Hi, I'd like you to start on a four-wheeled inspection robot for outdoor high-voltage substations. Grid operators still send people round to read gauges and look for hot joints. The robot should drive a taught route, stop at each device, read it with a zoom camera and take its temperature with a thermal imager. We'll build about 100 a year and sell through dealers who also service them. One technician with hand tools must manage routine upkeep and a battery swap in the yard without upsetting the cameras' aim.

It may be 1,000 mm long and 1,050 mm high, must pass a 600 mm gap with the cameras turning, and must turn round in a 1.2 m aisle. Keep 75 mm clear underneath and stay under 100 kg. It patrols at 1 m/s, climbs and holds on 15° ramps, and runs five hours on a charge at 250 W average. Weather is IP55, -20 to 55 °C. The cameras look all round without ever unwinding, from 20° below level to 80° above, and make a half turn in 4 s. They return to the same gauge within 50 mm at 10 m, and hold their aim when power is cut. If it touches anyone at either end it must stop by itself, at patrol speed too. It also needs an emergency stop.

Two things are fixed. Our navigation scanner is 162 tall, 102 wide and 120 deep, with four M5 threads in its back, 60 x 100 apart; at least 220° of its 270° view must stay clear. The dock has three sprung contacts one above the other, 17 mm apart, the middle one 235 mm off the ground, on an arm 150 mm long. It charges a 36 V battery at 43.8 V and 15 A, and parking is good to 40 mm either way. We're a sheet-metal and machining shop with a small assembly team, and our brake can't fold a tab inside a sheet.

The designer's answer:

## What the yard asks of the wheels

I plan on 83 kg, or 814 N.

- **15° ramp:** 814 × sin 15° = 211 N. On 300 mm tyres that is 211 × 0.15 / 4 = 7.9 N m per wheel.
- **Turning on the spot:** each tyre carries 204 N and scrubs with 163 N at a friction of 0.8. With a 346 wheelbase and 433 track, the driving share is 163 × 346 / 554 = 102 N, or 15 N m per wheel. This sizes the drive.
- **Speed:** 3,000 rpm through 40:1 gives 75 rpm, or 1.18 m/s.

A 200 W servo of 0.64 N m with a 40:1 gearbox gives 23 N m rated and 45 peak. Its 0.65 N m brake holds 0.65 × 40 / 0.15 × 4 = 693 N, against the ramp's 211 N.

## Layouts weighed

| Question | Taken | Alternative | Why it loses |
|---|---|---|---|
| Steering | Four fixed, driven wheels; turning circle about 950 mm | Steered front axle at 30° | Sweeps about 2 m; the aisle is 1.2 m |
| Wheel drive | Right-angle gearbox, motor upright | Motor in line with the axle | Two sets of 76 + 105 need 362 mm; the box is 322 inside |
| Camera gearing | Self-locking worm | Planetary gearhead and brake | A usual 0.25° of play is 44 mm at 10 m, and each axis needs a brake |
| Scanner | Rear mast, looking back | On top of the camera head | Turns with the cameras; needs 6 slip-ring ways, and 2 of 18 are spare |
| Cooling | Filtered fans | Closed box | 105 W through 0.71 m² at about 5 W/m²K is a 30 K rise |

The chassis is a welded octagonal tub, 626 x 330, with its floor 90 mm up. The battery stands in the middle and the electronics trays sit fore and aft. The axles stand 25 mm ahead of the tub's centre, because the head's estimated 9.5 kg sits 184 mm forward.

## A wheel hung outside the wall

The tyre's middle is 51.5 mm outside the wall. Two 6005 bearings have their centres 26 mm apart. If two wheels carry everything, each takes 407 N. The outer bearing then sees 407 × 43.5 / 26 = 681 N, plus 0.8 × 407 × 150 / 26 = 1,880 N from scrubbing. That is 2.6 kN, against a static rating of about 6.5 kN.

The 42CrMo4 axle drives through a 6 x 28 key. At 45 N m the key's flank carries 45,000 / 10 / (22 × 2.5) = 82 MPa. Four M8 screws clamp hub, wall and gearbox together.

## A head that turns for ever and stays put

Zoom camera and imager sit in separate pods on one hollow tilt shaft, with the drum between them holding both worm drives. An 18-way slip ring makes pan endless. Tilt runs from -30 to +90°, with pins in its worm wheel as stops.

Both axes use a one-start module 1 worm on 60 teeth. The lead is 3.14 on a pitch diameter of 16, a slope of 0.0625, so the worm locks while friction stays above about 0.06. Each worm block slides 0.3 mm either way on dowels in slots, to set 0.03 mm of backlash and take up wear later.

- **Pan:** 9.5 kg taken at 150 mm is 0.21 kg m². Reaching 60°/s in 0.5 s needs 0.45 N m; the drive gives 4 rated.
- **Tilt:** even if the pods' estimated 5 kg lay 50 mm off the axis, they would need 2.5 N m; the drive gives 6.
- **Bearings:** 30204 taper rollers, two per axis. Pan gets a ground spacer for preload, tilt a peelable shim at each end.

The pods sweep a radius of 261 mm. The nearest thing behind them, the loudspeaker's upper cup on the mast, is 269 mm from the pan axis.

## Air in, rain out

Two fans blow in at the rear and two blow out at the front. At an estimated 25 m³/h, 105 W warms air of 55 °C by about 14 K. The covers' half-round vents need level tongues to shed rain. The brake can't fold these inside a sheet, so they are separate and welded in.

Each filter mat lies in a drawer on its fan. With the hatch and two bulkheads off (four screws each), the drawers pull out over the battery bay. Head and mast stay on.

Shaft seals, O-rings, gaskets and sponge strips protect hubs, head and pods; the head drains at its lower joint. Single 3 mm leads pass 2.6 mm grommet bores.

## Pieces and how they are made

At 100 a year, most shapes should need no tool of their own.

| Pieces | Material | Process and what it asks |
|---|---|---|
| Tub, deck, covers, mast, bumper trays | 5052-H32, 2 to 6 mm | Laser and brake; inner bend radius equal to thickness |
| Hub housings, pan hub, seal caps | 6061-T6 | Turned; paired bearing seats in one holding |
| Axles, worms | 42CrMo4 | Turned, seats ground |
| Pan and tilt shafts | Stainless 303 | Turned, seats ground |
| Head base, floor, cheeks, pod caps, worm blocks | 6061-T6 | Milled; inside corners to cutter radius |
| Head shells, pod tubes | 6063-T6 | Own extrusions; one section serves both shells, another both pods |
| Pedestal shells, filter parts, aerial blocks, speaker cups | PA12 | Powder printed; undercuts are free |
| Wheel trims, 400 a year | ASA | One single-cavity mould; drafted windows |
| Charge strips and block | Copper, acetal | Sawn bar; lasered plate |

Wheels, gearmotors, drives, battery, computer, scanner, cameras, bearings and the throated bronze worm wheels are bought.

## Power, stop circuit and leads

The battery is 36 V, 50 Ah: 1,800 Wh against 1,250 needed. Both bumper edges and the emergency button lie in series in two channels. Either channel's relay cuts the wheel drives and the head, and sets the brakes. The button stands on the mast's cap, 825 mm up. On the tub's rear corner it would be at 270, where people must stoop, and 330 short of the 600 mm of ISO 13850.

Rated braking at full speed returns 613 × 1.18 = 723 W. The chopper burns 45.5² / 2.2 = 941 W.

Head and mast each plug into a sealed deck socket, whose neck rises through the cover. Between the bays the leads run along the side walls, clear of the battery and the trays' way out.

A swapped lead on the power board could start a fire or disable the stop. Size, number of ways or coding pins therefore keep each plug out of any socket where it could do either. The deck plugs of head and mast are coded apart too.

## Building and servicing it

1. Weld and coat the tub, deck, covers, bumpers and mast.
2. Fit hubs and gearmotors, drives, charging block, bumpers and wheels.
3. Lower in the fitted trays and wire them from above; close with deck and covers.
4. Lower in the battery, then mount the bench-built head and the mast.
5. Slide in the filters; fit bulkheads and hatch.

To swap the battery, set the pods level and ahead. Lifted clear of the coaming, its grips reach 666 mm, under the pods at 701, and it goes out sideways. It weighs 16 kg; one person's lift at that reach, from beside the tyres, has to be tried, and the pack split if it is too much.

## Check against the brief

The sprung bumpers I ask for below are not yet in the model that follows. It can't be released before they are worked out and the buyer has answered on the cameras' view and the speed down ramps.

| Target | Verdict |
|---|---|
| Length 1,000 | Met: 882 |
| Height 1,050 | Met: 935 at the worst tilt |
| 600 gap, cameras turning | Met: 522 |
| 1.2 m aisle | Met: about 0.95 m |
| 75 clear underneath | Met: 86.7 under the screw heads |
| Under 100 kg | Met on the 83 kg estimate; to be weighed |
| 1 m/s, 15° ramps | Met on the level and uphill: 1.18 m/s; 7.9 of 23 N m. Missed down ramps: only 0.25 m/s. Question to the buyer: is that enough? |
| Five hours at 250 W | Met on nominal capacity; to be tested at -20 °C, where 69% of it must remain, or the pack must grow |
| IP55, -20 to 55 °C | To be tested; chassis air may reach 69 °C, and more in the sun, while such cells are usually limited to about 60: the chassis needs more air, or a pack rated for it |
| All round, -20 to +80° | Travel met: endless, -30 to +90°. View missed: at level the mast hides about 25° of pan from each camera, so the robot has to turn. Question to the buyer: is that acceptable, or must mast and head be laid out anew? |
| Half turn in 4 s | Met: about 3.5 s with ramps |
| 50 mm at 10 m | To be tested; backlash gives 10 mm, one encoder step 4. The robot's heading adds 17 for each 0.1°, so its error at each stop has to be worked out first |
| Aim held without power | To be tested under vibration; the worm locks above a friction of about 0.06 |
| Scanner view 220° | Met: about 262°; mast edges and aerial tips hide the rest |
| Dock | Reach met: strips run 60 mm each side, 100 mm inside the bumper's edge; contact across their open 4 mm threads to be tested, and at their height, where tyre sag and ground may take 5 mm |
| Upkeep and battery swap | Met if one person can lift the pack, and if the pods are set before the pack runs flat, as the worms can't be turned back by hand: the computer sets them at low charge, and a pack that runs flat after a stop, which cuts the head's supply, is first charged through the socket; the pack passes the loudspeaker's cup with 5 mm to spare. The head stays on, and its absolute encoders find the aim again |
| Emergency stop | Met: 825 mm up, above the 600 of ISO 13850 |
| Stops on touch | Missed at patrol speed; not shown at 0.25 m/s |

The bumper edge is 22 mm deep. From 0.25 m/s, with a 40 ms delay and 5.9 m/s² of braking (a friction of 0.6), the robot needs 15 mm; from 1.18 m/s it needs about 170. The computer therefore keeps to 0.25 m/s when reversing, turning on the spot, docking or near anything its sensors see. A low obstacle they miss is struck at full speed. Both ends need sprung bumpers that yield further than the robot rolls on: at a capped 1 m/s, at least 40 + 85 = 125 mm on the level. Their depth has to be worked out against the 118 mm of length left, the 1.2 m aisle and the dock arm's reach. Down a 15° ramp, where the slope leaves 3.15 m/s², it would be 40 + 159 = 199 mm, and twice that doesn't fit into 1,000 mm with the 661 from rear wall to front tyres. There the computer keeps to 0.25 m/s, which needs 10 + 10 = 20 mm. The edge can't flatten through its whole 22 mm, so no stop from 0.25 m/s is shown yet: its maker has to state the usable stroke, and the edge must be deepened or the speed cut to suit.

Other trade-offs, which I accept unless marked open:

- Full braking from patrol speed may briefly lift two wheels; to be tested. Downhill it could tip the robot over. With the centre of gravity an estimated 300 mm up, that takes a rise of about 12 mm; the 0.25 m/s kept to there can lift it by 0.25² / 19.6, or 3 mm.
- Releasing the brakes to push the robot needs a live battery, and after a bump someone must restart it by hand.
- A wheel motor comes out only with the deck off.
- Open: the tub has no drain, and the windows have no heater. The floor needs a drain that keeps spray out, and the windows need heaters if frost blinds the cameras in the cold test.
- Looking straight up, the pod hoods can hold about 4 mm of rain.
- Some power-board plugs are still alike, so leads are marked and checked before switching on.

design.py (build123d, millimetres) builds the pieces and their assembly, and ends with product, the parts list, where each made piece names the folder of its shop programs. Its other words: bodies: what moves as one, the first standing still; joins: how the copies of a body hold; joints: a tree, each at 0 in the pose drawn; couples: gears, screws, belts and cables; rolls: how it runs on the floor; cables: drawn only; order: each copy with the way it comes from, and how far; show: about six seconds of the product at work; along: threaded on before the wire is fixed; yearly: how many are made in a year; spec: the ratings, loads, sizes and flows of such a product; drives: what moves each axis; tools: tool points with their payload; unit: two parts of one bought reducer or screw. Part 1 of 5:

FILE: design.py
"""Four-wheeled, skid-steered substation inspection robot with a pan-tilt head. x forward, y left, z up."""

import math
from functools import cache

from build123d import *
from build123d.topology.shape_core import SkipClean


CUT, EIGHTH, ROOT2, AXIS = Mode.SUBTRACT, math.tan(math.radians(22.5)), math.sqrt(2), [(0, 0)]

# Wheels. Along an axle, sizes count outward from the outer face of the chassis wall.
TYRE_R, TYRE_IN, TYRE_OUT, TREAD_DEPTH, TREAD_PITCHES = 150, 18, 85, 4, 44
WHEELBASE, AXLE_SHIFT = 346, 25
AXLES_X = (AXLE_SHIFT + WHEELBASE / 2, AXLE_SHIFT - WHEELBASE / 2)
SPOKE_ANGLES = (36, 22)
RIM_SEAT_R, RIM_LIP_R, RIM_WEB, RIM_BOSS, WHEEL_PCD, WHEEL_PILOT = 102, 108, 61, 75, 80, 40
TRIM_AT, TRIM_R, TRIM_H, TRIM_CAP_R, TRIM_SCREW_PCD, TRIM_SCREW_SEAT, TRIM_SKIRT, TRIM_WALL = 68, 110, 15, 27, 74, 2.5, 5.2, 2.4
HUB_D, HUB_LENGTH, HUB_FLANGE_D, HUB_FLANGE_T, HUB_PCD, HUB_SPIGOT = 60, 51, 104, 10, 84, 62
HUB_BORE, HUB_BEARINGS, HUB_BEARING_W, HUB_SEAL_AT = 47, (2, 28), 12, 43.5  # two 6005 bearings
RING_PLAY, SHAFT_FIT, SEAL_FIT = 0.01, 0.01, 0.15  # a standing outer ring slides in its seat; a turning inner ring and a seal's rubber case are pressed
HUB_SEAT, HUB_SPAN = HUB_BORE + RING_PLAY, HUB_BEARINGS[1] - HUB_BEARINGS[0] - HUB_BEARING_W
HUB_RING, CAP_RING, PAN_RING, SHAFT_RING, POD_RING, WIPER_RING = (66, 2), (50, 1.5), (69, 2), (15.5, 1.5), (39, 1.5), (3, 1.5)  # O-rings: bore and cord
FACE_GROOVE = {2: (2.5, 1.5), 1.5: (2, 1.15)}  # width and depth for each cord
JOURNAL, AXLE_LAND, AXLE_STUB, AXLE_END, AXLE_FLANGE_D, AXLE_FLANGE_T = 25, 30, 20, -45, 98, 8
AXLE_KEY, AXLE_KEY_AT = (6, 28, 3.5), -24  # DIN 6885 key: width, length, depth in the shaft
GEARBOX, GEARBOX_FLANGE, GEARBOX_PILOT, GEARBOX_RATIO, MOTOR_FACE = 76, 12, 50, 40, 106
MOTOR, MOTOR_PCD, MOTOR_FLANGE, MOTOR_STACK, MOTOR_PLUGS, COLLAR_SCREW = 60, 70, 8, (65, 92, 105), (50, 98), (11.5, -12.5)  # 60 mm servo frame

# Chassis: half sizes of an octagon
BOX_X, BOX_Y, BOX_CORNER, BOX_BOTTOM, BOX_TOP, WALL = 313, 165, 54, 90, 374, 4
FLOOR_TOP, DECK_TOP = BOX_BOTTOM + WALL, BOX_TOP + WALL
BAY_X, BAY_Y, SKIRT = 90, 138, 28
COAMING, COAMING_X, COAMING_Y, COAMING_R = (3, 16), BAY_X + 4, BAY_Y + 4, 12
SPONGE_T, SPONGE_SET, TAPE_T, TAPE_SET = 6, 4, 3, 2  # thick and thin sponge strip, free and squeezed
DUCT, DUCT_Z = (170, 22, 70), 227
DECK_SCREWS = [(a * x, b * 146) for a in (1, -1) for x in (135, 235) for b in (1, -1)]
CABLE_X, CABLE_HOLE, LEAD_HOLE = 190, 36, 9
GROMMET_BORE, GROMMET_LIP = 2.6, 0.8  # the bore seals on a 3 lead and grips it
DECK_SOCKET, SOCKET_NECK, DECK_PLUG = (32, 14), (30, 70), (34, 32, 10)  # diameter and length of stud, neck and plug, and how far the plug screws on
FAN, FAN_H, FAN_BORE, FAN_HUB, FAN_PITCH, FAN_AT = 60, 25, 57, 31, 50, (195, 50)
FAN_LEADS = [(152, b * 60) for b in (1, -1)]  # where the leads of the front fans pass the deck
MAT, MAT_T, FILTER_BASE, FILTER_WALL, FILTER_BAR_PITCH, GUIDE_LENGTH = 52, 6, 3, 1.7, 13, 38
DRAWER, DRAWER_H, DRAWER_PLAY, DRAWER_PULL = MAT + 2 * FILTER_WALL, 7, 0.4, (14, 3, 14)
BATTERY, BATTERY_POST_Y, CLAMP_T, CLAMP_W = (160, 240, 250), 129, 3, 44
BATTERY_RAIL, RAIL_BEVEL, BAY_PLAY = (8, 28), (5, 14), 2
TRAY_X, TRAY_SIZE, TRAY_T, BUFFER_H = 207, (176, 156), 4, 40
BUFFERS = [(a * 78, b * 68) for a in (1, -1) for b in (1, -1)]
BUMPER_TOP, BUMPER_REACH, BUMPER_T, BUMPER_ROOT, BUMPER_DROP = 166, (116, 96), 3, 105, 74
RIM_STRAIGHT, RIM_R, RIM_ANGLE, RIM_LEG, RAIL = 70, 200, 20, 110, (12, 25, 1.5)
BUMPER_SCREWS, GUSSET_Y, RAIL_Z, EDGE_LEAD = [(y, -34) for y in (-86, -29, 29, 86)], 98, -BUMPER_T - RAIL[1] / 2, -26
CHARGE_Z, CHARGE_BLOCK, STRIP, STRIP_PITCH, STRIP_SCREW_X = 235, (160, 76, 10), (120, 10, 6), 17, 45
CHARGE_SCREWS, CHARGE_WINDOW, TERMINAL = [(x, b * 31) for b in (1, -1) for x in (72, -72, 24, -24)], (120, 46), (9, 11)
CONTACT_SLEEVE = (4.3, 8, 13)
BUTTON_Z, BUTTON_X, SOCKET_Z, SOCKET_X, SOCKET_SCREW = 330, 14, 278, -10, 32

# Bought boxes: length, width, height, and the pitch of their screws along and across
DRIVE_BOX, COMPUTER_BOX, CONTACTOR_BOX = (74, 112, 30, 64, 80), (140, 136, 58, 128, 100), (70, 48, 62, 58, 0)
CONVERTER_BOX, ROUTER_BOX, INERTIAL_BOX = (96, 64, 30, 84, 0), (126, 54, 28, 114, 0), (64, 40, 22, 52, 0)
CHOPPER_BOX, CHOPPER_AT, EAR = (94, 44, 64, 82, 0), (-239, -104), 4
DRIVE_Y, CONTACTOR_X, CONVERTER_X, ROUTER_X, INERTIAL_X = 38, -58, 256, -140, 138
BOARD_T, SPACER_H, POWER_HOLE_PITCH = 1.6, 6, 114
POWER_BOARD, POWER_BOARD_X, HEAD_BOARD, HEAD_BOARD_Z, BOARD_EDGE = (116, 140), 28, (104, 60), -58, 4.5
POWER_PLUGS = {"battery": (-46, 6), "contactor": (-46, 26), "drive 1": (5, 60), "drive 2": (-10, 60), "drive 3": (-40, 60), "drive 4": (-25, 60), "chopper": (20, 60),
               "strips": (52, 10), "socket": (52, 40), "24 V": (-46, -18), "12 V": (-46, -34), "24 V back": (50, -16), "head": (51, -28), "rear fans": (51, -38),
               "coil": (-45, -48), "control": (-25, -52), "status": (4, -52), "release": (51, -48),
               "front edge": (-42, -63), "rear edge": (-28, -63), "front fans": (-16, -63), "scanner": (-6, -63), "power": (6, -63), "start": (22, -63), "stop": (38, -63)}
HEAD_PLUGS = {"pan encoder": (-35, 23), "pan motor": (-45, 0), "supply": (2, 23), "lamp": (15, 23), "wiper": (28, 23), "tilt encoder": (45, 10), "tilt motor": (45, -7)}
STEPPER_DRIVERS, GAP_PAD = [(-29, 0), (29, -7)], (16, 16, 7)

# Blue covers: every face slopes at 45 degrees
COVER_X, COVER_Y, COVER_CORNER, COVER_BOTTOM, COVER_TOP, COVER_T, COVER_GAP = 340, 195, 64, 355, 435, 2, 120
COVER_RISE = COVER_TOP - COVER_BOTTOM
HATCH_X, HATCH_TOP = 110, 400
COVER_SETBACK = 2 * COVER_T * EIGHTH
COVER_LEG = COVER_RISE * ROOT2 - COVER_SETBACK
VENT_W, VENT_H, VENT_PITCH, VENT_UP, TONGUE = 40, 17, 66, 54, (12, 15)
FIXING_UP, HANDLE_X, HANDLE_SPAN, HANDLE_H, KNOB_X = 18, 186, 82, 30, 75
COVER_SCREWS = [(k * 58, 0) for k in (-1, 0, 1)]
PLATE_T, PLATE_SCREWS_X, BEARER_Y = 6, (140, 172, 205), 88
PLATE_TOP = COVER_TOP + PLATE_T
BEARER_START, BEARER_LENGTH, BEARER_W, BEARER_SCREWS_X = 125, 90, 15, (150, 195)
BEARER_H, BULKHEAD_SCREWS_Z = COVER_TOP - COVER_T - DECK_TOP, (408, 423)

# Mast
MAST_FRONT, MAST_BACK, MAST_Y, MAST_TOP, MAST_STEP, MAST_STEP_X, MAST_SEAM = -146, -252, 72, 825, 644, -200, -226
MAST_CORNER, MAST_T, MAST_SKIN, MAST_LAP, MAST_FOOT_T = 16, 3, 2, -165, 6
MAST_SCREWS = [(-174, 794), (-174, 630), (-174, 466), (-215, 466), (-215, 575)]
MAST_FOOT_SCREWS = [(x, b * 46) for x in (-228, -180) for b in (1, -1)]
SCANNER_Z, SCANNER, SCANNER_SCREWS = 648, (120, 102, 162), [(b * 30, z) for b in (1, -1) for z in (30, 130)]
SCANNER_SEAM, OPTICS_Z, HOOD_SCREW, NOSE_SCREW, SCANNER_HOLES = 28, 109, (-43, 28), (40, 37), [(-16, 150), (-22, 8)]
AERIAL_BLOCK, AERIAL_X, AERIAL_Z, AERIAL_SCREWS, AERIAL_FACET = (56, 39, 62), -190, 503, [(16, 9), (16, 53)], (29, 5)
AERIAL_LEAD, AERIAL_STUD = (AERIAL_X - 7, AERIAL_Z + 22), 16
SPEAKER_X, SPEAKER_R, SPEAKER_Z, CUP_H, CUP_SCREW_Y, CUP_SCREW_Z = -115, 26, (522, 645), (36, 13), (18, 36), (12, 3)
CUP_BODY_R, CUP_COLLAR, CUP_WEDGE, CUP_SCREW_SEAT, CUP_DRAIN_Z = 24, (29, -4, 11), (45, 30, 18), 5, -23
VENT_PLUG_Z, STATUS_LAMP, STOP_AT, RELEASE_AT = 758, (-183, 52), (-172, 0), (-33, 588)

# Pedestal
PAN_X, PED_X, PED_Y, PED_H, PED_WALL = 184, 74, 78, 142, 3
WING_Y, WING_Z, PORTS_Y, PORT_Z, PORT_D = 152, (61, 109), (-119, -68, 68, 119), 83, 20
PED_POSTS, POST_D, PED_SCREW_Y = [(a * 34, b * 56) for a in (1, -1) for b in (1, -1)], 12, 142
PED_PLAY, PED_PAD, PED_PAD_Y = 0.5, (110, 6), 69
HEAD_PLATE_T = 5
BASE_Z = PLATE_TOP + PED_H + HEAD_PLATE_T
BASE_R, BASE_FLANGE, BASE_BOX, BASE_H, BASE_PCD, BASE_ROOF = 66, 7, 94, 49, 112, 17
RIB_Y, RIB_T, RIB_TOP, RIB_END = 13, 3, 30, 63

# Head. Heights count from the tilt axis.
PAN, TILT, TILT_RANGE, TILT_Z = -68.5, 25, (-30, 90), 755
DRUM_R, HEAD_X, HEAD_Y, HEAD_BOTTOM, SHELL_T, SHELL_LIP = 83, 62.5, 80, -107, 3, 46
CHEEK_T, HEAD_FLOOR_T, SHELL_SCREW_ANGLE, LIP_SCREW = 12, 10, 9, (51.5, 58)
HEAD_FLOOR_Z, CHEEK_Y = HEAD_BOTTOM + SHELL_T, HEAD_Y - CHEEK_T
RIDGE, RIDGE_TOP = (12, 10), DRUM_R - SHELL_T - TAPE_SET
CHEEK_SCREWS_X, CHEEK_DOWELS_X, SEAL_CAP_D, SEAL_CAP_T, SEAL_CAP_PCD, CAP_SPIGOT = (-38, 0, 38), (-20, 20), 72, 7, 60, 1.5
DOWEL_TIGHT, DOWEL_FREE, DOWEL_REACH = 3.98, 4.02, 8  # reamed for 4 m6 dowels
DOWEL_SLOT_PLAY = 0.3  # each way along the slot that takes a cheek's second dowel
MODULE, TEETH, WORM_PITCH_D, WHEEL_W, WHEEL_HUB, BACKLASH = 1, 60, 16, 10, 16.25, 0.03
CENTRES, LEAD = (MODULE * TEETH + WORM_PITCH_D) / 2, math.pi * MODULE
WHEEL_TIP, THROAT_R = MODULE * (TEETH / 2 + 1.5), WORM_PITCH_D / 2 - MODULE
WORM_THREAD, WORM_BEARING_AT, WORM_SET_AT = 10, 17, 13.5
WORM_JOURNAL, WORM_SEAT, WORM_END = 10 + SHAFT_FIT, 22 + RING_PLAY, WORM_BEARING_AT + 6  # two 6900 bearings
ADJUSTER_D, ADJUSTER_H, ADJUSTER_NOSE, ADJUSTER_TAP, ADJUSTER_CORE = 24, 11, 4.5, 9.2, 10.8  # M24 x 1
BLOCK_FOOT, BLOCK_TOP, BLOCK_NEAR, BLOCK_END, STEPPER_AT, STEPPER_LENGTHS = 21.5, 21, 19, -34, 27, (40, 60)
WHEEL_SLOT, WHEEL_POCKETS, BLOCK_RELIEF = (7, 4), ((22.5, 7), (18.5, 14)), (2.5, 11.5)  # half width or length, or height, and depth
BLOCK_SCREWS, BLOCK_DOWELS = ([(CENTRES + 8.5, b * y) for b in (1, -1)] for y in (12, 21))
MESH_TRAVEL, BLOCK_SCREW_HOLE = 0.3, 5.8  # a worm block slides so far toward its wheel and away from it
NEMA_SCREWS = [(a * 15.5, b * 15.5) for a in (1, -1) for b in (1, -1)]  # NEMA 17
STOP_PIN_R, STOP_PIN_ANGLES, ENCODER_H = 24, (-43, 103), 8
SHAFT_D, SHAFT_BORE, SHAFT_KEY, SHAFT_KEY_AT = 20, 11, (4, 14, 2.5), -7
CUP_SEAT, SHAFT_SEAT = HUB_BORE - 0.03, SHAFT_D + 0.015  # the pan cups, which turn, and all four cones are pressed
TILT_SEAL, FLANGE_BORE, POD_SEAT = (19, 35), 18, 17.97  # the tilt shaft steps down from bearing to seal to pod
CUP_W, CONE_W, TAPER_W, CLIP_D, CLIP_T = 12, 14, 15.25, 49.5, 1.75  # 30204 taper roller bearing and DIN 472 circlip
PAN_SPACER = (SHAFT_D + 0.2, 27, CLIP_T + 2 * (TAPER_W - CONE_W))
RISER_H, BLOCK_SCREW_SEAT, PAN_HUB_PCD, PAN_HUB_BOTTOM, PAN_SEAL_AT = 16, 5.2, 70, -115, -114
PAN_PLANE, TILT_PLANE = HEAD_FLOOR_Z + HEAD_FLOOR_T + RISER_H + BLOCK_FOOT, BLOCK_FOOT - CHEEK_Y
PAN_HUB_TOP, PAN_HUB_SEAT = PAN_PLANE - WHEEL_HUB - TAPER_W + CUP_W, HUB_D + 0.03
BASE_TOP = BASE_Z + BASE_H - TILT_Z
PAN_FLANGE_D, PAN_FLANGE_T, PAN_FLANGE_PCD, SLIP_RING_PCD = 72, 10, 58, 35
PAN_THREAD, PAN_SHAFT_TOP, CABLE_TUBE = (PAN_PLANE + 4, PAN_PLANE + 14), PAN_PLANE + 28, (-126, -22)
TAB_WASHER_T, TAB_SLOT, TAB_SLOT_AT = 1, (5, 30, 2), PAN_PLANE + 17.5  # for an MB4 tab washer; the slot runs out at the shaft's top
TUBE_BUSH, COUPLER, COUPLER_AT, COUPLER_Z = 13, (16, 10.5, 5), (30, 7), -13
TILT_SHAFT_END, POD_SET_Y, SHAFT_RING_Y, SHAFT_PORT, SHAFT_PORT_ANGLE = 116, 109, 94, 10.5, 120
SHIM = 0.5  # under each seal cap, peeled to centre the wheel on its worm and leave the bearings under 0.03 of end play
CUP_Y = HEAD_Y - CAP_SPIGOT - SHIM
TILT_CLIP_Y = CUP_Y - TAPER_W - 2

# Pods: x across, y up, z along the line of sight, from the tilt axis
POD_Y, POD_R, POD_CENTRE, POD_KNEE, POD_BOTTOM, POD_KEEL = 150, 58, 8, -22, -50, 35
POD_BACK, POD_FRONT, POD_WALL, POD_SIDE, POD_TOP = -104, 118, 3, 5, 65.4
CAP_LIP, CAP_T, HOOD, HOOD_WALL, BACK_T, GASKET_T, GASKET_GAP = 4, 10, (3, 37), 3.5, 8, 1, 0.8
POD_SCREWS = [(a * x, y) for a in (1, -1) for x, y in ((48, 29), (43, -32))]
WINDOW_Y, WINDOW_D, WINDOW_T, OPENING_D, THERMAL_D = 10, 72, 3, 64, 42
FLANGE_T, FLANGE_HUB, FLANGE_PLATE, FLANGE_SCREWS = 4, 36, (68, 46), [(a * 27, b * 10) for a in (1, -1) for b in (1, -1)]
FLANGE_SUNK, FLANGE_SEAT_W, FLANGE_RIB, FLANGE_LEAD_IN = 2, FLANGE_PLATE[0] + 0.4, (3, 32), 0.8
FLANGE_LIP, CLAMP_SCREW, CLAMP_SLIT, CROSS_SLIT = (15, 1.5), (6, 13), 3, (9, 2)
FLANGE_DEPTH, CLAMP_AT = TILT_SHAFT_END - POD_Y + POD_R + FLANGE_LIP[1], POD_Y - POD_R - POD_SET_Y
SLED_Y, SLED_T, SLED_SCREWS, CORE_SCREWS = -23, 2, [(-18, -37), (18, -37)], [(a * 15, z) for a in (1, -1) for z in (-45, -85)]
WIPER_AT, WIPER_PARK, WIPER_ARM, WIPER_SWEEP, WIPER_SCREW = (-46, -8), 64, 64, 90, 10
LAMP_D, LAMP_SPAN, LAMP_FOOT, LAMP_FOOT_SCREWS, LAMP_SCREWS, LAMP_LEAD = 54, (8, 95), (16, 8), (0, 103), (24, 62), 40
LAMP_Y = POD_TOP + LAMP_FOOT[1] + LAMP_D / 2 - 1

CLEARANCE = {3: 3.4, 4: 4.5, 5: 5.5, 6: 6.6, 8: 9}
CLINCH = {4: (5.4, 7.9, 2), 5: (6.4, 8.7, 2), 6: (8.7, 11, 4)}  # self-clinching nuts: hole, body, height
UP, DOWN = (Align.CENTER, Align.CENTER, Align.MIN), (Align.CENTER, Align.CENTER, Align.MAX)


# Features that many pieces share

def polar(r, angle):
    return r * math.cos(math.radians(angle)), r * math.sin(math.radians(angle))


def circle(pcd, count, start=0):
    return [polar(pcd / 2, start + 360 * k / count) for k in range(count)]


def corners(length, width):
    return [(a * length / 2, b * width / 2) for a in (1, -1) for b in ((1, -1) if width else (0,))]


def oblong(length, width):
    return both_sides([(length / 2, width / 2), (-length / 2, width / 2)])


def both_sides(half):
    """An outline from its half at positive y."""
    return [*half, *((x, -y) for x, y in reversed(half))]


def octagon(x, y, corner):
    return both_sides([(x, y - corner), (x - corner, y), (corner - x, y), (-x, y - corner)])


def plane(origin, z, x=None):
    return Plane(origin, x_dir=x, z_dir=z)


def top(z):
    return Plane.XY.offset(z)


def under(z):
    """A face that looks down; x stays, y is mirrored."""
    return plane((0, 0, z), (0, 0, -1), (1, 0, 0))


def outline(on, points, radius=0):
    with BuildSketch(on) as sketch:
        Polygon(*points, align=None)
        if radius:
            fillet(sketch.vertices(), radius)
    return sketch.sketch


def prism(on, points, height, radius=0, mode=Mode.ADD):
    extrude(outline(on, points, radius), amount=abs(height), dir=on.z_dir * math.copysign(1, height), mode=mode)


def block(on, xs, ys, height, radius=0, mode=Mode.ADD):
    prism(on, [(xs[0], ys[0]), (xs[1], ys[0]), (xs[1], ys[1]), (xs[0], ys[1])], height, radius, mode)


def turned(*points, mode=Mode.ADD):
    """Revolves a half section of (radius, z) about z."""
    revolve(outline(Plane.XZ, points), Axis.Z, mode=mode)


def bosses(on, spots, d, height):
    with Locations(*[on.location * Pos(*spot) for spot in spots]):
        Cylinder(d / 2, height, align=UP)


def holes(on, spots, d, depth):
    """Holes that go down from a face. A hole of a thread's major diameter is tapped."""
    with Locations(*[on.location * Pos(*spot) for spot in spots]):
        Cylinder(d / 2, depth, align=DOWN, mode=CUT)


def countersinks(on, spots, thread, depth):
    """Holes for ISO 10642 screws."""
    holes(on, spots, CLEARANCE[thread], depth)
    with Locations(*[on.location * Pos(*spot) for spot in spots]):
        Cone(thread / 2, 1.12 * thread, 0.62 * thread, align=DOWN, mode=CUT)


def lead_in(on, d, size):
    with Locations(on):
        Cone(d / 2, d / 2 + size, size, align=DOWN, mode=CUT)


def face_groove(on, ring):
    """Squeezes an O-ring by a quarter."""
    width, depth = FACE_GROOVE[ring[1]]
    add(on.location * Pos(0, 0, -depth) * make_ring(ring[0], ring[0] + 2 * width, depth), mode=CUT)


def keyway(z, key, shaft):
    """A round-ended keyway along z, on the +x side of a shaft."""
    width, length, depth = key
    with BuildSketch(plane((shaft / 2 - depth, 0, z), (1, 0, 0), (0, 0, 1))) as slot:
        SlotOverall(length, width)
    extrude(slot.sketch, amount=width, mode=CUT)


def fold(hinge, span, angle, t, flap):
    """A bend of inner radius t and the flap beyond it. hinge lies on the inner face where the bend starts, y outward, z the way it folds."""
    edge = plane(hinge.origin, -hinge.y_dir, hinge.x_dir)
    revolve(outline(edge, [(span[0], -t), (span[1], -t), (span[1], 0), (span[0], 0)]), Axis(hinge.origin + hinge.z_dir * t, hinge.x_dir), angle)
    beyond = Plane(hinge.location * Pos(0, 0, t) * Rot(angle, 0, 0) * Pos(0, 0, -t))
    prism(beyond, flap, -t)
    return beyond


def square_flap(span, length):
    return [(span[0], 0), (span[1], 0), (span[1], length), (span[0], length)]


def hinge(origin, outward, folds):
    return plane(origin, folds, Vector(outward).cross(Vector(folds)))


def slope(side):
    """The outer face of the covers' flank on that side, at the height of the handles and knobs."""
    rise = FIXING_UP / ROOT2
    return plane((0, side * (COVER_Y - rise), COVER_BOTTOM + rise), (0, side, 1), (1, 0, 0))


def end_slope(end):
    """The outer face of a cover's end flap, at the height of its screws."""
    rise = FIXING_UP / ROOT2
    return plane((end * (COVER_X - rise), 0, COVER_BOTTOM + rise), (end, 0, 1), (0, 1, 0))


def corner_face(side):
    """The outer face of a rear corner of the chassis; y is the height."""
    return plane((BOX_CORNER / 2 - BOX_X, side * (BOX_Y - BOX_CORNER / 2), 0), (-1, side, 0), (-side, -1, 0))


def ears(box, x=0, y=0, across=False):
    """Where a bought box is screwed down."""
    return [(x + v, y + u) if across else (x + u, y + v) for u, v in corners(*box[3:])]


def board_holes(size):
    """In the corners. The power board's stand back from the tray's screws, and it has one more in the middle."""
    across, along = (side - 2 * BOARD_EDGE for side in size)
    return corners(across, POWER_HOLE_PITCH) + AXIS if size == POWER_BOARD else corners(across, along)


# Standard parts

@cache
def make_screw(standard, d, length):
    with BuildPart() as screw:
        Cylinder(d / 2, length, align=DOWN)
        socket, crown = {3: 2, 4: 2.5, 5: 3, 6: 4, 8: 5}.get(d, 2), 0
        if standard == "ISO4762":
            socket, crown = {3: 2.5, 4: 3, 5: 4, 6: 5, 8: 6}[d], d
            Cylinder({3: 5.5, 4: 7, 5: 8.5, 6: 10, 8: 13}[d] / 2, crown, align=UP)
        elif standard == "ISO7380":
            crown = 0.55 * d
            head = {3: 5.7, 4: 7.6, 5: 9.5, 6: 10.5}[d] / 2
            turned((0, 0), (head, 0), (head, 0.2 * crown), (0.78 * head, 0.7 * crown), (0.45 * head, crown), (0, crown))
        elif standard == "ISO10642":
            Cone(d / 2, 1.12 * d, 0.62 * d, align=DOWN)
        elif standard == "TAPPING":
            crown = 0.8 * d
            turned((0, 0), (0.94 * d, 0), (0.94 * d, 0.6 * crown), (0.65 * d, crown), (0, crown))
        elif standard == "ISO4026":
            socket = d / 2
        if standard == "ISO4017":
            prism(Plane.XY, circle({6: 10, 8: 13}[d] / math.cos(math.pi / 6), 6), {6: 4, 8: 5.3}[d])
        else:
            prism(top(crown), circle(socket / math.cos(math.pi / 6), 6), -0.45 * d, mode=CUT)
    return screw.part


@cache
def make_nut(d, flats, height):
    with BuildPart() as nut:
        prism(Plane.XY, circle(flats / math.cos(math.pi / 6), 6), height)
        holes(top(height), AXIS, d, height)
    return nut.part


def make_base_nut():
    """ISO 7040 M6, with its nylon ring."""
    with BuildPart() as nut:
        add(make_nut(6, 10, 5.2))
        turned((3, 5.2), (4.7, 5.2), (4, 7), (3, 7))
    return nut.part


@cache
def make_clinch_nut(d):
    hole, body, height = CLINCH[d]
    with BuildPart() as nut:
        turned((d / 2, -0.9), (hole / 2, -0.9), (hole / 2, 0), (body / 2, 0), (body / 2, height), (d / 2, height))
    return nut.part


@cache
def make_ring(bore, outside, width):
    """Bearing rings, spacers, windows and pins."""
    with BuildPart() as ring:
        Cylinder(outside / 2, width, align=UP)
        if bore:
            holes(top(width), AXIS, bore, width)
    return ring.part


@cache
def make_circlip(bore, outside, t):
    with BuildPart() as clip:
        add(make_ring(bore, outside, t))
        block(Plane.XY, (-outside, 0), (-1.5, 1.5), t, mode=CUT)
    return clip.part


@cache
def make_shaft_seal(bore, outside, width=7):
    with BuildPart() as seal:
        r, big = bore / 2, (outside + SEAL_FIT) / 2
        turned((big, 0), (big, width), (r + 1, width), (r - 0.2, 2), (r + 0.8, 1), (r + 2.5, 1), (r + 2.5, width - 1.5), (big - 1.5, width - 1.5), (big - 1.5, 0))
    return seal.part


@cache
def make_key(key):
    width, length, depth = key
    with BuildPart() as part:
        with BuildSketch(plane((-depth, 0, 0), (1, 0, 0), (0, 0, 1))):
            SlotOverall(length, width)
        extrude(amount=width)
    return part.part


@cache
def make_taper_cup():
    """30204, its back face on z = 0."""
    with BuildPart() as cup:
        turned((18.2, 0), (HUB_BORE / 2, 0), (HUB_BORE / 2, CUP_W), (21, CUP_W))
    return cup.part


@cache
def make_taper_cone():
    with BuildPart() as cone:
        turned((SHAFT_D / 2, TAPER_W - CONE_W), (14, TAPER_W - CONE_W), (18.6, 1.9), (20.8, 11.3), (16, CUP_W), (16, TAPER_W), (SHAFT_D / 2, TAPER_W))
    return cone.part


def make_o_ring(bore, cord):
    with BuildPart() as ring:
        Torus((bore + cord) / 2, cord / 2)
    return ring.part


def make_sponge(length, width, t):
    """Its sticky side lies on z = 0."""
    with BuildPart() as strip:
        Box(length, width, t, align=DOWN)
    return strip.part


def make_ring_terminal():
    reach, height = TERMINAL
    with BuildPart() as terminal:
        Cylinder(4, 1, align=UP)
        block(Plane.XY, (0, reach), (-2, 2), 1)
        bosses(Plane.XY, [(reach, 0)], 5.5, height)
        holes(top(1), AXIS, 4.3, 1)
    return terminal.part


# Chassis

def make_floor():
    with BuildPart() as floor:
        inset = WALL + 0.1
        prism(top(BOX_BOTTOM), octagon(BOX_X - inset, BOX_Y - inset, BOX_CORNER - inset * (2 - ROOT2)), WALL, radius=WALL + 1)
        face = top(FLOOR_TOP)
        holes(face, [spot for a in (1, -1) for b in (1, -1) for spot in ears(DRIVE_BOX, a * TRAY_X, b * DRIVE_Y, across=True)], 4, WALL)
        holes(face, ears(CHOPPER_BOX, *CHOPPER_AT), 4, WALL)
        holes(face, [(a * TRAY_X + x, y) for a in (1, -1) for x, y in BUFFERS], CLEARANCE[5], WALL)
        holes(face, [(0, b * BATTERY_POST_Y) for b in (1, -1)], CLEARANCE[6], WALL)
    return floor.part


def side_wall():
    """The right wall with its two corner faces and the flange for the deck."""
    # The two bend reliefs are filled when the box is welded; here they stay open
    setback = 2 * WALL * EIGHTH
    half, high, leg = BOX_X - BOX_CORNER - setback, BOX_TOP - 2 * WALL, BOX_CORNER * ROOT2 - setback
    with BuildPart() as wall:
        face = Plane.XZ.offset(BOX_Y)
        block(face, (-half, half), (BOX_BOTTOM, high), -WALL)
        for end in (1, -1):
            flap = [(BOX_BOTTOM, 0), (high, 0), (high, WALL), (BOX_TOP - TAPE_SET, WALL + 2), (BOX_TOP - TAPE_SET, leg), (BOX_BOTTOM, leg)]
            fold(hinge((end * half, WALL - BOX_Y, 0), (end, 0, 0), (0, 1, 0)), sorted((end * BOX_BOTTOM, end * high)), 45, WALL, [(end * z, s) for z, s in flap])
        span = (2 - half, half - 2)
        fold(hinge((0, WALL - BOX_Y, high), (0, 0, 1), (0, 1, 0)), span, 90, WALL, square_flap(span, BOX_Y - 2 * WALL - BAY_Y))
        holes(top(BOX_TOP), [spot for spot in DECK_SCREWS if spot[1] < 0], CLINCH[5][0], WALL)
        holes(face, [(x, TYRE_R) for x in AXLES_X], HUB_SPIGOT + 0.4, WALL)
        holes(face, [(x + u, TYRE_R + v) for x in AXLES_X for u, v in circle(HUB_PCD, 4, 45)], CLEARANCE[8], WALL)
    return wall.part


def make_right_wall():
    with BuildPart() as wall:
        add(side_wall())
        holes(corner_face(-1), [(SOCKET_X, SOCKET_Z)], 18, WALL)
        holes(corner_face(-1), [(SOCKET_X, SOCKET_Z + b * SOCKET_SCREW) for b in (1, -1)], 4, WALL)
    return wall.part


def make_left_wall():
    with BuildPart() as wall:
        add(mirror(side_wall(), Plane.XZ, mode=Mode.PRIVATE))
        holes(corner_face(1), [(b * BUTTON_X, BUTTON_Z) for b in (1, -1)], 16.2, WALL)
    return wall.part


def end_wall():
    """Flat, with y as the height and its outer face on z = 0."""
    half = BOX_Y - BOX_CORNER - WALL / ROOT2
    with BuildPart() as wall:
        block(Plane.XY, (-half, half), (BOX_BOTTOM, BOX_TOP - TAPE_SET), -WALL)
        holes(Plane.XY, [(y, BUMPER_TOP + z) for y, z in BUMPER_SCREWS], CLINCH[6][0], WALL)
        holes(Plane.XY, [(0, BUMPER_TOP + EDGE_LEAD)], LEAD_HOLE, WALL)
    return wall.part


def make_front_wall():
    return end_wall()


def make_rear_wall():
    with BuildPart() as wall:
        add(end_wall())
        prism(Plane.XY, [(x, CHARGE_Z + y) for x, y in oblong(*CHARGE_WINDOW)], -WALL, radius=5, mode=CUT)
        holes(Plane.XY, [(x, CHARGE_Z + y) for x, y in CHARGE_SCREWS], 4, WALL)
    return wall.part


def rail_section():
    """The face toward the battery lies on x = 0; its bevel takes over from the deck's opening as the pack goes down."""
    (width, height), (back, down) = BATTERY_RAIL, RAIL_BEVEL
    return [(0, 0), (width, 0), (width, height), (back, height), (0, height - down)]


def make_battery_rail():
    with BuildPart() as rail:
        prism(Plane.XZ.offset(-BATTERY[1] / 2), rail_section(), BATTERY[1])
    return rail.part


def post(length):
    with BuildPart() as bar:
        Cylinder(POST_D / 2, length, align=UP)
        holes(top(length), AXIS, 6, 14)
        holes(under(0), AXIS, 6, 14)
    return bar.part


def make_battery_post():
    return post(BATTERY[2] + SPONGE_SET)


def make_battery_clamp():
    half, flat = BATTERY_POST_Y + 7, CLAMP_W / 2 - 2 * CLAMP_T
    with BuildPart() as clamp:
        block(Plane.XY, (-flat, flat), (-half, half), CLAMP_T)
        for side in (1, -1):
            fold(hinge((side * flat, 0, CLAMP_T), (side, 0, 0), (0, 0, 1)), (-half, half), 90, CLAMP_T, square_flap((-half, half), 12))
        holes(top(CLAMP_T), [(0, b * BATTERY_POST_Y) for b in (1, -1)], CLEARANCE[6], CLAMP_T)
    return clamp.part


def skirt_fixings():
    return [(a * x, 0) for a in (1, -1) for x in (KNOB_X, HANDLE_X - HANDLE_SPAN / 2, HANDLE_X + HANDLE_SPAN / 2)]


def make_deck():
    """The lid of the chassis. Its skirts lie under the covers' flaps and take the handles, the knobs and the covers' screws."""
    inset = DECK_TOP - COVER_BOTTOM + COVER_T * ROOT2 + 2 * WALL * EIGHTH
    nose, edge = COVER_X - inset, COVER_Y - inset
    corner = nose - BOX_X + BOX_CORNER
    with BuildPart() as deck:
        prism(top(BOX_TOP), octagon(nose, edge, corner), WALL)
        for side in (1, -1):
            span = (corner - nose, nose - corner)
            fold(hinge((0, side * edge, BOX_TOP), (0, side, 0), (0, 0, -1)), span, 45, WALL, square_flap(span, SKIRT))
            holes(slope(side).offset(-COVER_T), skirt_fixings(), CLINCH[6][0], WALL)
        for end in (1, -1):
            span = (corner - edge, edge - corner)
            fold(hinge((end * nose, 0, BOX_TOP), (end, 0, 0), (0, 0, -1)), span, 45, WALL, square_flap(span, SKIRT))
            holes(end_slope(end).offset(-COVER_T), COVER_SCREWS, CLINCH[4][0], WALL)
        face = top(DECK_TOP)
        # The opening guides the battery between its rails and posts, and is notched for the trays and the clamp
        for size in ((BATTERY[0] + 2 * BAY_PLAY, BATTERY[1] + 2 * BAY_PLAY), (2 * BAY_X, TRAY_SIZE[1] + 4 * BAY_PLAY), (CLAMP_W + 3 * BAY_PLAY, 2 * BAY_Y)):
            prism(face, oblong(*size), -WALL, radius=4, mode=CUT)
        holes(face, [(a * CABLE_X, 0) for a in (1, -1)], DECK_SOCKET[0] + 0.3, WALL)
        fans = corners(2 * FAN_AT[0], 2 * FAN_AT[1])
        holes(face, fans, FAN_BORE - 3, WALL)
        holes(face, FAN_LEADS, LEAD_HOLE, WALL)
        holes(face, [(x + u, y + v) for x, y in fans for u, v in corners(FAN_PITCH, FAN_PITCH)], 4, WALL)
        holes(face, DECK_SCREWS + [(a * x, b * BEARER_Y) for a in (1, -1) for b in (1, -1) for x in BEARER_SCREWS_X], CLEARANCE[5], WALL)
        hung = ((CONVERTER_BOX, CONVERTER_X), (CONVERTER_BOX, -CONVERTER_X), (ROUTER_BOX, ROUTER_X), (INERTIAL_BOX, INERTIAL_X))
        holes(face, [spot for box, x in hung for spot in ears(box, x, across=True)], 4, WALL)
    return deck.part


def make_deck_seal():
    """Under an end of the deck, on the edges of the end wall and both corner faces."""
    # The bead of non-setting sealant between the deck and the side walls' flanges is not drawn
    start, width = BOX_X - BOX_CORNER - 4, 9
    knee = BOX_Y - BOX_CORNER - width * EIGHTH
    inner = [(BOX_X - width, knee), (start, knee + BOX_X - width - start)]
    outer = [(start, BOX_Y), (BOX_X - BOX_CORNER, BOX_Y), (BOX_X, BOX_Y - BOX_CORNER)]
    with BuildPart() as seal:
        prism(Plane.XY, both_sides(inner + outer), -TAPE_T)
    return seal.part


def make_cable_duct():
    """Along x, with its back on y = 0."""
    length, depth, height = DUCT
    with BuildPart() as duct:
        end = Plane.YZ.offset(-length / 2)
        block(end, (-depth, 0), (0, height), length)
        block(end, (1.2 - depth, -1.2), (1.2, height - 1.2), length, mode=CUT)
    return duct.part


def electronics_tray():
    """With its buffers and units on it, it comes out for service between the harness's risers and through the battery bay."""
    with BuildPart() as tray:
        block(Plane.XY, (-TRAY_SIZE[0] / 2, TRAY_SIZE[0] / 2), (-TRAY_SIZE[1] / 2, TRAY_SIZE[1] / 2), TRAY_T, radius=8)
        holes(top(TRAY_T), BUFFERS, CLEARANCE[5], TRAY_T)
    return tray.part


def make_computer_tray():
    with BuildPart() as tray:
        add(electronics_tray())
        holes(top(TRAY_T), ears(COMPUTER_BOX), 4, TRAY_T)
    return tray.part


def make_power_tray():
    with BuildPart() as tray:
        add(electronics_tray())
        holes(top(TRAY_T), ears(CONTACTOR_BOX, CONTACTOR_X, across=True), 4, TRAY_T)
        holes(top(TRAY_T), [(POWER_BOARD_X + x, y) for x, y in board_holes(POWER_BOARD)], 3, TRAY_T)
    return tray.part


def board(size):
    with BuildPart() as bare:
        Box(*size, BOARD_T, align=UP)
        holes(top(BOARD_T), board_holes(size), 3.2, BOARD_T)
    return bare.part


def make_power_board():
    return board(POWER_BOARD)


def make_head_board():
    return board(HEAD_BOARD)


def strip_screws():
    return [(a * STRIP_SCREW_X, k * STRIP_PITCH) for k in (-1, 0, 1) for a in (1, -1)]


def contacts():
    """Where a copper sleeve goes through the block, so that strip, sleeve and ring terminal are clamped metal to metal."""
    return [(0, k * STRIP_PITCH) for k in (-1, 0, 1)]


def make_charge_block():
    length, width, height = CHARGE_BLOCK
    with BuildPart() as carrier:
        block(Plane.XY, (-length / 2, length / 2), (-width / 2, width / 2), height, radius=6)
        holes(top(height), CHARGE_SCREWS + strip_screws(), CLEARANCE[4], height)
        holes(top(height), contacts(), CONTACT_SLEEVE[1] + 0.2, height)
    return carrier.part


def make_charge_gasket():
    with BuildPart() as gasket:
        prism(Plane.XY, oblong(*CHARGE_BLOCK[:2]), GASKET_T, radius=6)
        prism(Plane.XY, oblong(*CHARGE_WINDOW), GASKET_T, radius=5, mode=CUT)
        holes(top(GASKET_T), CHARGE_SCREWS, 4.2, GASKET_T)
    return gasket.part


def make_charge_strip():
    with BuildPart() as strip:
        Box(*STRIP, align=UP)
        holes(top(STRIP[2]), [(a * STRIP_SCREW_X, 0) for a in (1, 0, -1)], 4, STRIP[2])
    return strip.part


def make_strip_gasket():
    """The contact sleeve passes through it and bears on the strip itself."""
    with BuildPart() as gasket:
        prism(Plane.XY, oblong(STRIP[0] + 2, STRIP[1] + 2), GASKET_T, radius=1)
        holes(top(GASKET_T), corners(2 * STRIP_SCREW_X, 0), CLEARANCE[4], GASKET_T)
        holes(top(GASKET_T), AXIS, CONTACT_SLEEVE[1] + 0.1, GASKET_T)
    return gasket.part


def rim_points(inset):
    """Where the bumper's rim starts to bend, stops bending and ends, on its left half. Its middle lies on x = -inset."""
    x, y = polar(RIM_R - inset, RIM_ANGLE)
    bend_end = Vector(x - RIM_R, RIM_STRAIGHT + y)
    return Vector(-inset, RIM_STRAIGHT), bend_end, bend_end + Vector(polar(RIM_LEG, RIM_ANGLE + 90))


def rim_path(inset):
    left = rim_points(inset)
    right = [Vector(p.X, -p.Y) for p in left]
    with BuildLine() as path:
        Line(right[2], right[1])
        RadiusArc(right[1], right[0], inset - RIM_R)
        Line(right[0], left[0])
        RadiusArc(left[0], left[1], inset - RIM_R)
        Line(left[1], left[2])
    return path.wire()


def bumper_tray(reach):
    """From the end wall's outer face, with its top on z = 0."""
    root, end, heel = 2 * BUMPER_T, rim_points(0)[2] + Vector(reach, 0), rim_points(RAIL[0] + 2)[2] + Vector(reach, 0)
    with BuildPart() as tray:
        with BuildSketch():
            with BuildLine():
                add(Pos(reach, 0) * rim_path(0))
                Polyline((end.X, end.Y), *both_sides([(heel.X, heel.Y), (heel.X, 205), (root, BUMPER_ROOT)]), (end.X, -end.Y))
            make_face()
        extrude(amount=BUMPER_T, dir=(0, 0, -1))
        span = (-BUMPER_ROOT, BUMPER_ROOT)
        fold(hinge((root, 0, -BUMPER_T), (-1, 0, 0), (0, 0, -1)), span, 90, BUMPER_T, square_flap(span, BUMPER_DROP - root))
        holes(Plane.YZ.offset(BUMPER_T), BUMPER_SCREWS, CLEARANCE[6], BUMPER_T)
        holes(Plane.YZ.offset(BUMPER_T), [(0, EDGE_LEAD)], 14, BUMPER_T)
    return tray.part


def make_front_bumper_tray():
    return bumper_tray(BUMPER_REACH[0])


def make_rear_bumper_tray():
    return bumper_tray(BUMPER_REACH[1])


def make_bumper_gusset():
    with BuildPart() as gusset:
        t = BUMPER_T
        prism(Plane.XY, [(t, -3 * t), (3 * t, -t), (76, -t), (76, -14), (12, -BUMPER_DROP), (t, -BUMPER_DROP)], t)
    return gusset.part


def rim_start(inset):
    """The section's plane at the rim's right end: x outward, y down."""
    end = rim_points(inset)[2]
    return plane((end.X, -end.Y, 0), polar(1, 90 - RIM_ANGLE), polar(1, -RIM_ANGLE))


def make_bumper_rail():
    width, height, wall = RAIL
    with BuildPart() as rail:
        with BuildSketch(rim_start(width / 2)):
            RectangleRounded(width, height, wall + 0.5)
            RectangleRounded(width - 2 * wall, height - 2 * wall, 0.5, mode=CUT)
        sweep(path=rim_path(width / 2))
        holes(Plane.YZ, AXIS, 5.5, width)
    return rail.part


def make_safety_edge():
    with BuildPart() as edge:
        with BuildSketch(rim_start(0)):
            with BuildLine():
                Polyline((8, 0), (0, 0), (0, 28), (8, 28))
                ThreePointArc((8, 28), (22, 14), (8, 0))
            make_face()
        sweep(path=rim_path(0))
        bosses(plane((0, 0, RAIL_Z), (-1, 0, 0)), AXIS, 5.3, RAIL[0] + 2)  # the nipple of its lead
    return edge.part


# Wheels and their drives, about the axle

def make_hub_housing():
    r, flange, bore, groove = HUB_D / 2, HUB_FLANGE_D / 2, HUB_SEAT / 2, HUB_BEARINGS[1] + HUB_BEARING_W
    with BuildPart() as hub:
        turned((GEARBOX_PILOT / 2 + 0.1, 0.2 - WALL), (HUB_SPIGOT / 2 - 0.5, 0.2 - WALL), (HUB_SPIGOT / 2, 0.7 - WALL), (HUB_SPIGOT / 2, 0), (flange, 0),
               (flange, HUB_FLANGE_T - 0.5), (flange - 0.5, HUB_FLANGE_T), (r, HUB_FLANGE_T), (r, HUB_LENGTH - 1), (r - 1, HUB_LENGTH), (bore + 0.6, HUB_LENGTH), (bore, HUB_LENGTH - 0.6),
               (bore, groove + 1.85), (CLIP_D / 2, groove + 1.85), (CLIP_D / 2, groove), (bore, groove),  # DIN 472 groove
               (bore, HUB_BEARINGS[0]), (21, HUB_BEARINGS[0]), (21, -0.5), (GEARBOX_PILOT / 2 + 0.1, -0.5))
        holes(top(HUB_FLANGE_T), circle(HUB_PCD, 4, 45), 8, HUB_FLANGE_T)
        face_groove(under(0), HUB_RING)
    return hub.part


def make_hub_spacer():
    return make_ring(41, HUB_BORE - 0.2, HUB_SPAN - 0.1)


def make_axle_spacer():
    """Between the inner rings, so that the force that presses the axle in passes no ball."""
    return make_ring(JOURNAL + 0.2, AXLE_LAND, HUB_SPAN)

def make_axle():
    stub, journal, land, flange, pilot = AXLE_STUB / 2 - 0.01, (JOURNAL + SHAFT_FIT) / 2, AXLE_LAND / 2, AXLE_FLANGE_D / 2, WHEEL_PILOT / 2 - 0.05
    groove, shoulder, back = HUB_BEARINGS[0], HUB_BEARINGS[1] + HUB_BEARING_W, RIM_WEB - AXLE_FLANGE_T
    with BuildPart() as axle:
        turned((0, AXLE_END), (stub - 1, AXLE_END), (stub, AXLE_END + 1), (stub, -2.5), (journal - 0.6, -2.5), (journal, -1.9),
               (journal, groove - 1.3), (11.95, groove - 1.3), (11.95, groove), (journal, groove),  # DIN 471 groove
               (journal, shoulder), (land - 0.6, shoulder), (land, shoulder + 1.5), (land, back - 1), (land + 1, back), (flange - 0.5, back), (flange, back + 0.5), (flange, RIM_WEB),
               (pilot, RIM_WEB), (pilot, RIM_WEB + 3.5), (pilot - 0.5, RIM_WEB + 4), (0, RIM_WEB + 4))
        keyway(AXLE_KEY_AT, AXLE_KEY, AXLE_STUB)
        holes(top(RIM_WEB), circle(WHEEL_PCD, 5), 8, AXLE_FLANGE_T)
    return axle.part


def make_tyre():
    middle, half = (TYRE_IN + TYRE_OUT) / 2, (TYRE_OUT - TYRE_IN) / 2
    with BuildPart() as tyre:
        with BuildSketch(Plane.XZ) as section:
            with BuildLine():
                Polyline((RIM_LIP_R + 3, TYRE_IN + 5), (RIM_LIP_R + 0.3, TYRE_IN + 9), (RIM_SEAT_R, TYRE_IN + 9), (RIM_SEAT_R, TRIM_AT + 2), (TRIM_R + 0.5, TRIM_AT + 2), (TRIM_R + 0.5, TYRE_OUT - 4))
                ThreePointArc((TRIM_R + 0.5, TYRE_OUT - 4), (126, TYRE_OUT), (TYRE_R - 8, TYRE_OUT - 4))
                ThreePointArc((TYRE_R - 8, TYRE_OUT - 4), (TYRE_R - 4, TYRE_OUT - 7.5), (TYRE_R - 2, TYRE_OUT - 13))
                ThreePointArc((TYRE_R - 2, TYRE_OUT - 13), (TYRE_R, middle), (TYRE_R - 2, TYRE_IN + 13))
                ThreePointArc((TYRE_R - 2, TYRE_IN + 13), (TYRE_R - 4, TYRE_IN + 7.5), (TYRE_R - 8, TYRE_IN + 4))
                ThreePointArc((TYRE_R - 8, TYRE_IN + 4), (126, TYRE_IN), (RIM_LIP_R + 3, TYRE_IN + 5))
            make_face()
            with Locations(*[(TYRE_R, middle + k * half * 0.42) for k in (-1, 0, 1)]):
                Rectangle(2 * TREAD_DEPTH, 3, mode=CUT)
        revolve(section.sketch, Axis.Z)
        pitch = 360 / TREAD_PITCHES
        rows = ((-0.78, 0, 0, 8), (-0.21, 0.5, 28, TREAD_DEPTH - 0.5), (0.21, 0, -28, TREAD_DEPTH - 0.5), (0.78, 0.5, 0, 8))
    grooves = [Rot(0, 0, (k + stagger + 0.25) * pitch) * Pos(TYRE_R, 0, middle + across * half) * Rot(slant, 0, 0) * Box(2 * depth, 5, 14 if slant else 22)
               for across, stagger, slant, depth in rows for k in range(TREAD_PITCHES)]
    with SkipClean():
        return tyre.part.cut(*grooves)


def make_rim():
    with BuildPart() as rim:
        inner, web = RIM_SEAT_R - 3, RIM_WEB + 4
        turned((WHEEL_PILOT / 2, RIM_WEB), (inner, RIM_WEB), (inner, TYRE_IN + 6), (RIM_LIP_R, TYRE_IN + 6), (RIM_LIP_R, TYRE_IN + 9), (RIM_SEAT_R, TYRE_IN + 9),
               (RIM_SEAT_R, TRIM_AT + 2), (RIM_LIP_R, TRIM_AT + 2), (RIM_LIP_R, TRIM_AT + 5), (inner, TRIM_AT + 5), (inner, web), (WHEEL_PILOT / 2, web))
        with Locations(*[Rot(0, 0, 18 * k) * Pos(75, 0, web) for k in range(20)]):
            Box(50, 2.5, 2.5, align=UP)
        bosses(top(web), circle(WHEEL_PCD, 5), 17, RIM_BOSS - web)
        bosses(top(web), circle(TRIM_SCREW_PCD, 5, 36), 9, TRIM_AT - web)
        bosses(top(web), [polar(78, 36)], 8, 15)  # the valve, in a window of the trim
        holes(top(RIM_BOSS), circle(WHEEL_PCD, 5), CLEARANCE[8], RIM_BOSS - RIM_WEB)
        holes(top(TRIM_AT), circle(TRIM_SCREW_PCD, 5, 36), 3, TRIM_AT - RIM_WEB)
    return rim.part


def drafted(on, shape, height, draft):
    """A pocket's room, which widens on its way up."""
    with BuildPart() as room:
        extrude(on.location * shape, amount=height, dir=on.z_dir, taper=-draft)
    return room.part


def trim_body(wall):
    """All that lies under the wheel trim's face, or under its back, which is one wall further in. Five twin spokes over a dished ring."""
    cap = [(0, TRIM_H), (TRIM_CAP_R - 2, TRIM_H), (TRIM_CAP_R, TRIM_H - 1), (TRIM_CAP_R + 0.7, TRIM_H - 2.3), (TRIM_CAP_R + 1.5, TRIM_H - 1.5)]
    face = [*cap, (72, TRIM_H - 0.5), (103, 12.5), (105, TRIM_H - 0.2), (108, TRIM_H - 0.2), (TRIM_R - 0.5, TRIM_H - 2), (TRIM_R, TRIM_SKIRT), (TRIM_R, 0)]
    back = [(0, TRIM_H - wall), (TRIM_CAP_R - 3, TRIM_H - wall), (TRIM_CAP_R, TRIM_H - 1.8 - wall), (72, TRIM_H - 0.5 - wall), (103, 12.5 - wall), (105.5, 11.8), (TRIM_R - 0.5 - wall, 11.8), (TRIM_R - wall, 0)]
    window = outline(Plane.XY, both_sides([(48.5 - wall, 6.8 + 0.55 * wall), (120, 52 + 1.18 * wall)]), 3 + wall)
    slot = outline(Plane.XY, both_sides([(53 - wall, 6.8 + wall), (76 + wall, 8.6 + wall)]), 2 + wall)
    recess = outline(Plane.XY, both_sides([(70, 8.8 + wall), (102.5 + wall, 11.5 + wall)]), 1 + wall)
    with BuildPart() as dish:
        turned((0, 0), (88 + 1.2 * wall, 0), (88.2 + 1.2 * wall, 2 - 0.6 * wall), (104 + 1.2 * wall, 13.5 - 0.6 * wall), (104 + 1.2 * wall, TRIM_H), (0, TRIM_H))
        add(drafted(Plane.XY, window, TRIM_H, 4), mode=Mode.INTERSECT)
    with BuildPart() as body:
        turned((0, 0), *(back if wall else face))
        with PolarLocations(0, 5, 36):
            add(dish.part, mode=CUT)
            with Locations((TRIM_SCREW_PCD / 2, 0, 0 if wall else TRIM_SCREW_SEAT)):
                Cone(3 + 0.7 * wall, 3.5 + 0.7 * wall, TRIM_H, align=UP, mode=CUT)
        with PolarLocations(0, 5):
            add(drafted(Plane.XY, slot, TRIM_H, 3), mode=CUT)
            add(drafted(top(10.5 - wall), recess, TRIM_H, 5), mode=CUT)
            with Locations((WHEEL_PCD / 2, 0)):
                Cone(8.9 + wall, 9.7 + wall, TRIM_H, align=UP, mode=CUT)
    return body.part


def make_wheel_trim():
    with BuildPart() as trim:
        add(trim_body(0))
        add(trim_body(TRIM_WALL), mode=CUT)
        turned((98, 0), (TRIM_R + 1, 0), (TRIM_R + 1, TRIM_SKIRT), (98, TRIM_SKIRT), mode=CUT)
        holes(top(TRIM_SCREW_SEAT), circle(TRIM_SCREW_PCD, 5, 36), CLEARANCE[3], TRIM_SCREW_SEAT)
    return trim.part


def motor_plane(y):
    """Square to the upright motor, y above the axle."""
    return plane((0, y, -WALL - GEARBOX / 2), (0, 1, 0), (1, 0, 0))


def make_gearbox_case():
    half = GEARBOX / 2
    with BuildPart() as case:
        block(top(-WALL), (-half, half), (-half, half), -GEARBOX, radius=6)
        bosses(top(-WALL), AXIS, GEARBOX_PILOT, 3)
        bosses(motor_plane(half), AXIS, 64, MOTOR_FACE - 20 - half)
        block(motor_plane(MOTOR_FACE), (-MOTOR / 2, MOTOR / 2), (-MOTOR / 2, MOTOR / 2), -20, radius=4)
        holes(Plane.XY, AXIS, 32.2, 68.2)
        holes(motor_plane(MOTOR_FACE), AXIS, 24.2, MOTOR_FACE - 12)
        holes(motor_plane(MOTOR_FACE), AXIS, GEARBOX_PILOT, 3.5)
        holes(motor_plane(MOTOR_FACE), AXIS, 38, 20)
        holes(Plane(motor_plane(MOTOR_FACE).location * collar_seat().offset(28).location), AXIS, 8, 28)
        holes(motor_plane(MOTOR_FACE), circle(MOTOR_PCD, 4, 45), 5, 12)
        holes(top(-WALL), circle(HUB_PCD, 4, 45), CLEARANCE[8], GEARBOX_FLANGE)
        holes(under(-WALL - GEARBOX), circle(HUB_PCD, 4, 45), 14.5, GEARBOX - GEARBOX_FLANGE)
    return case.part
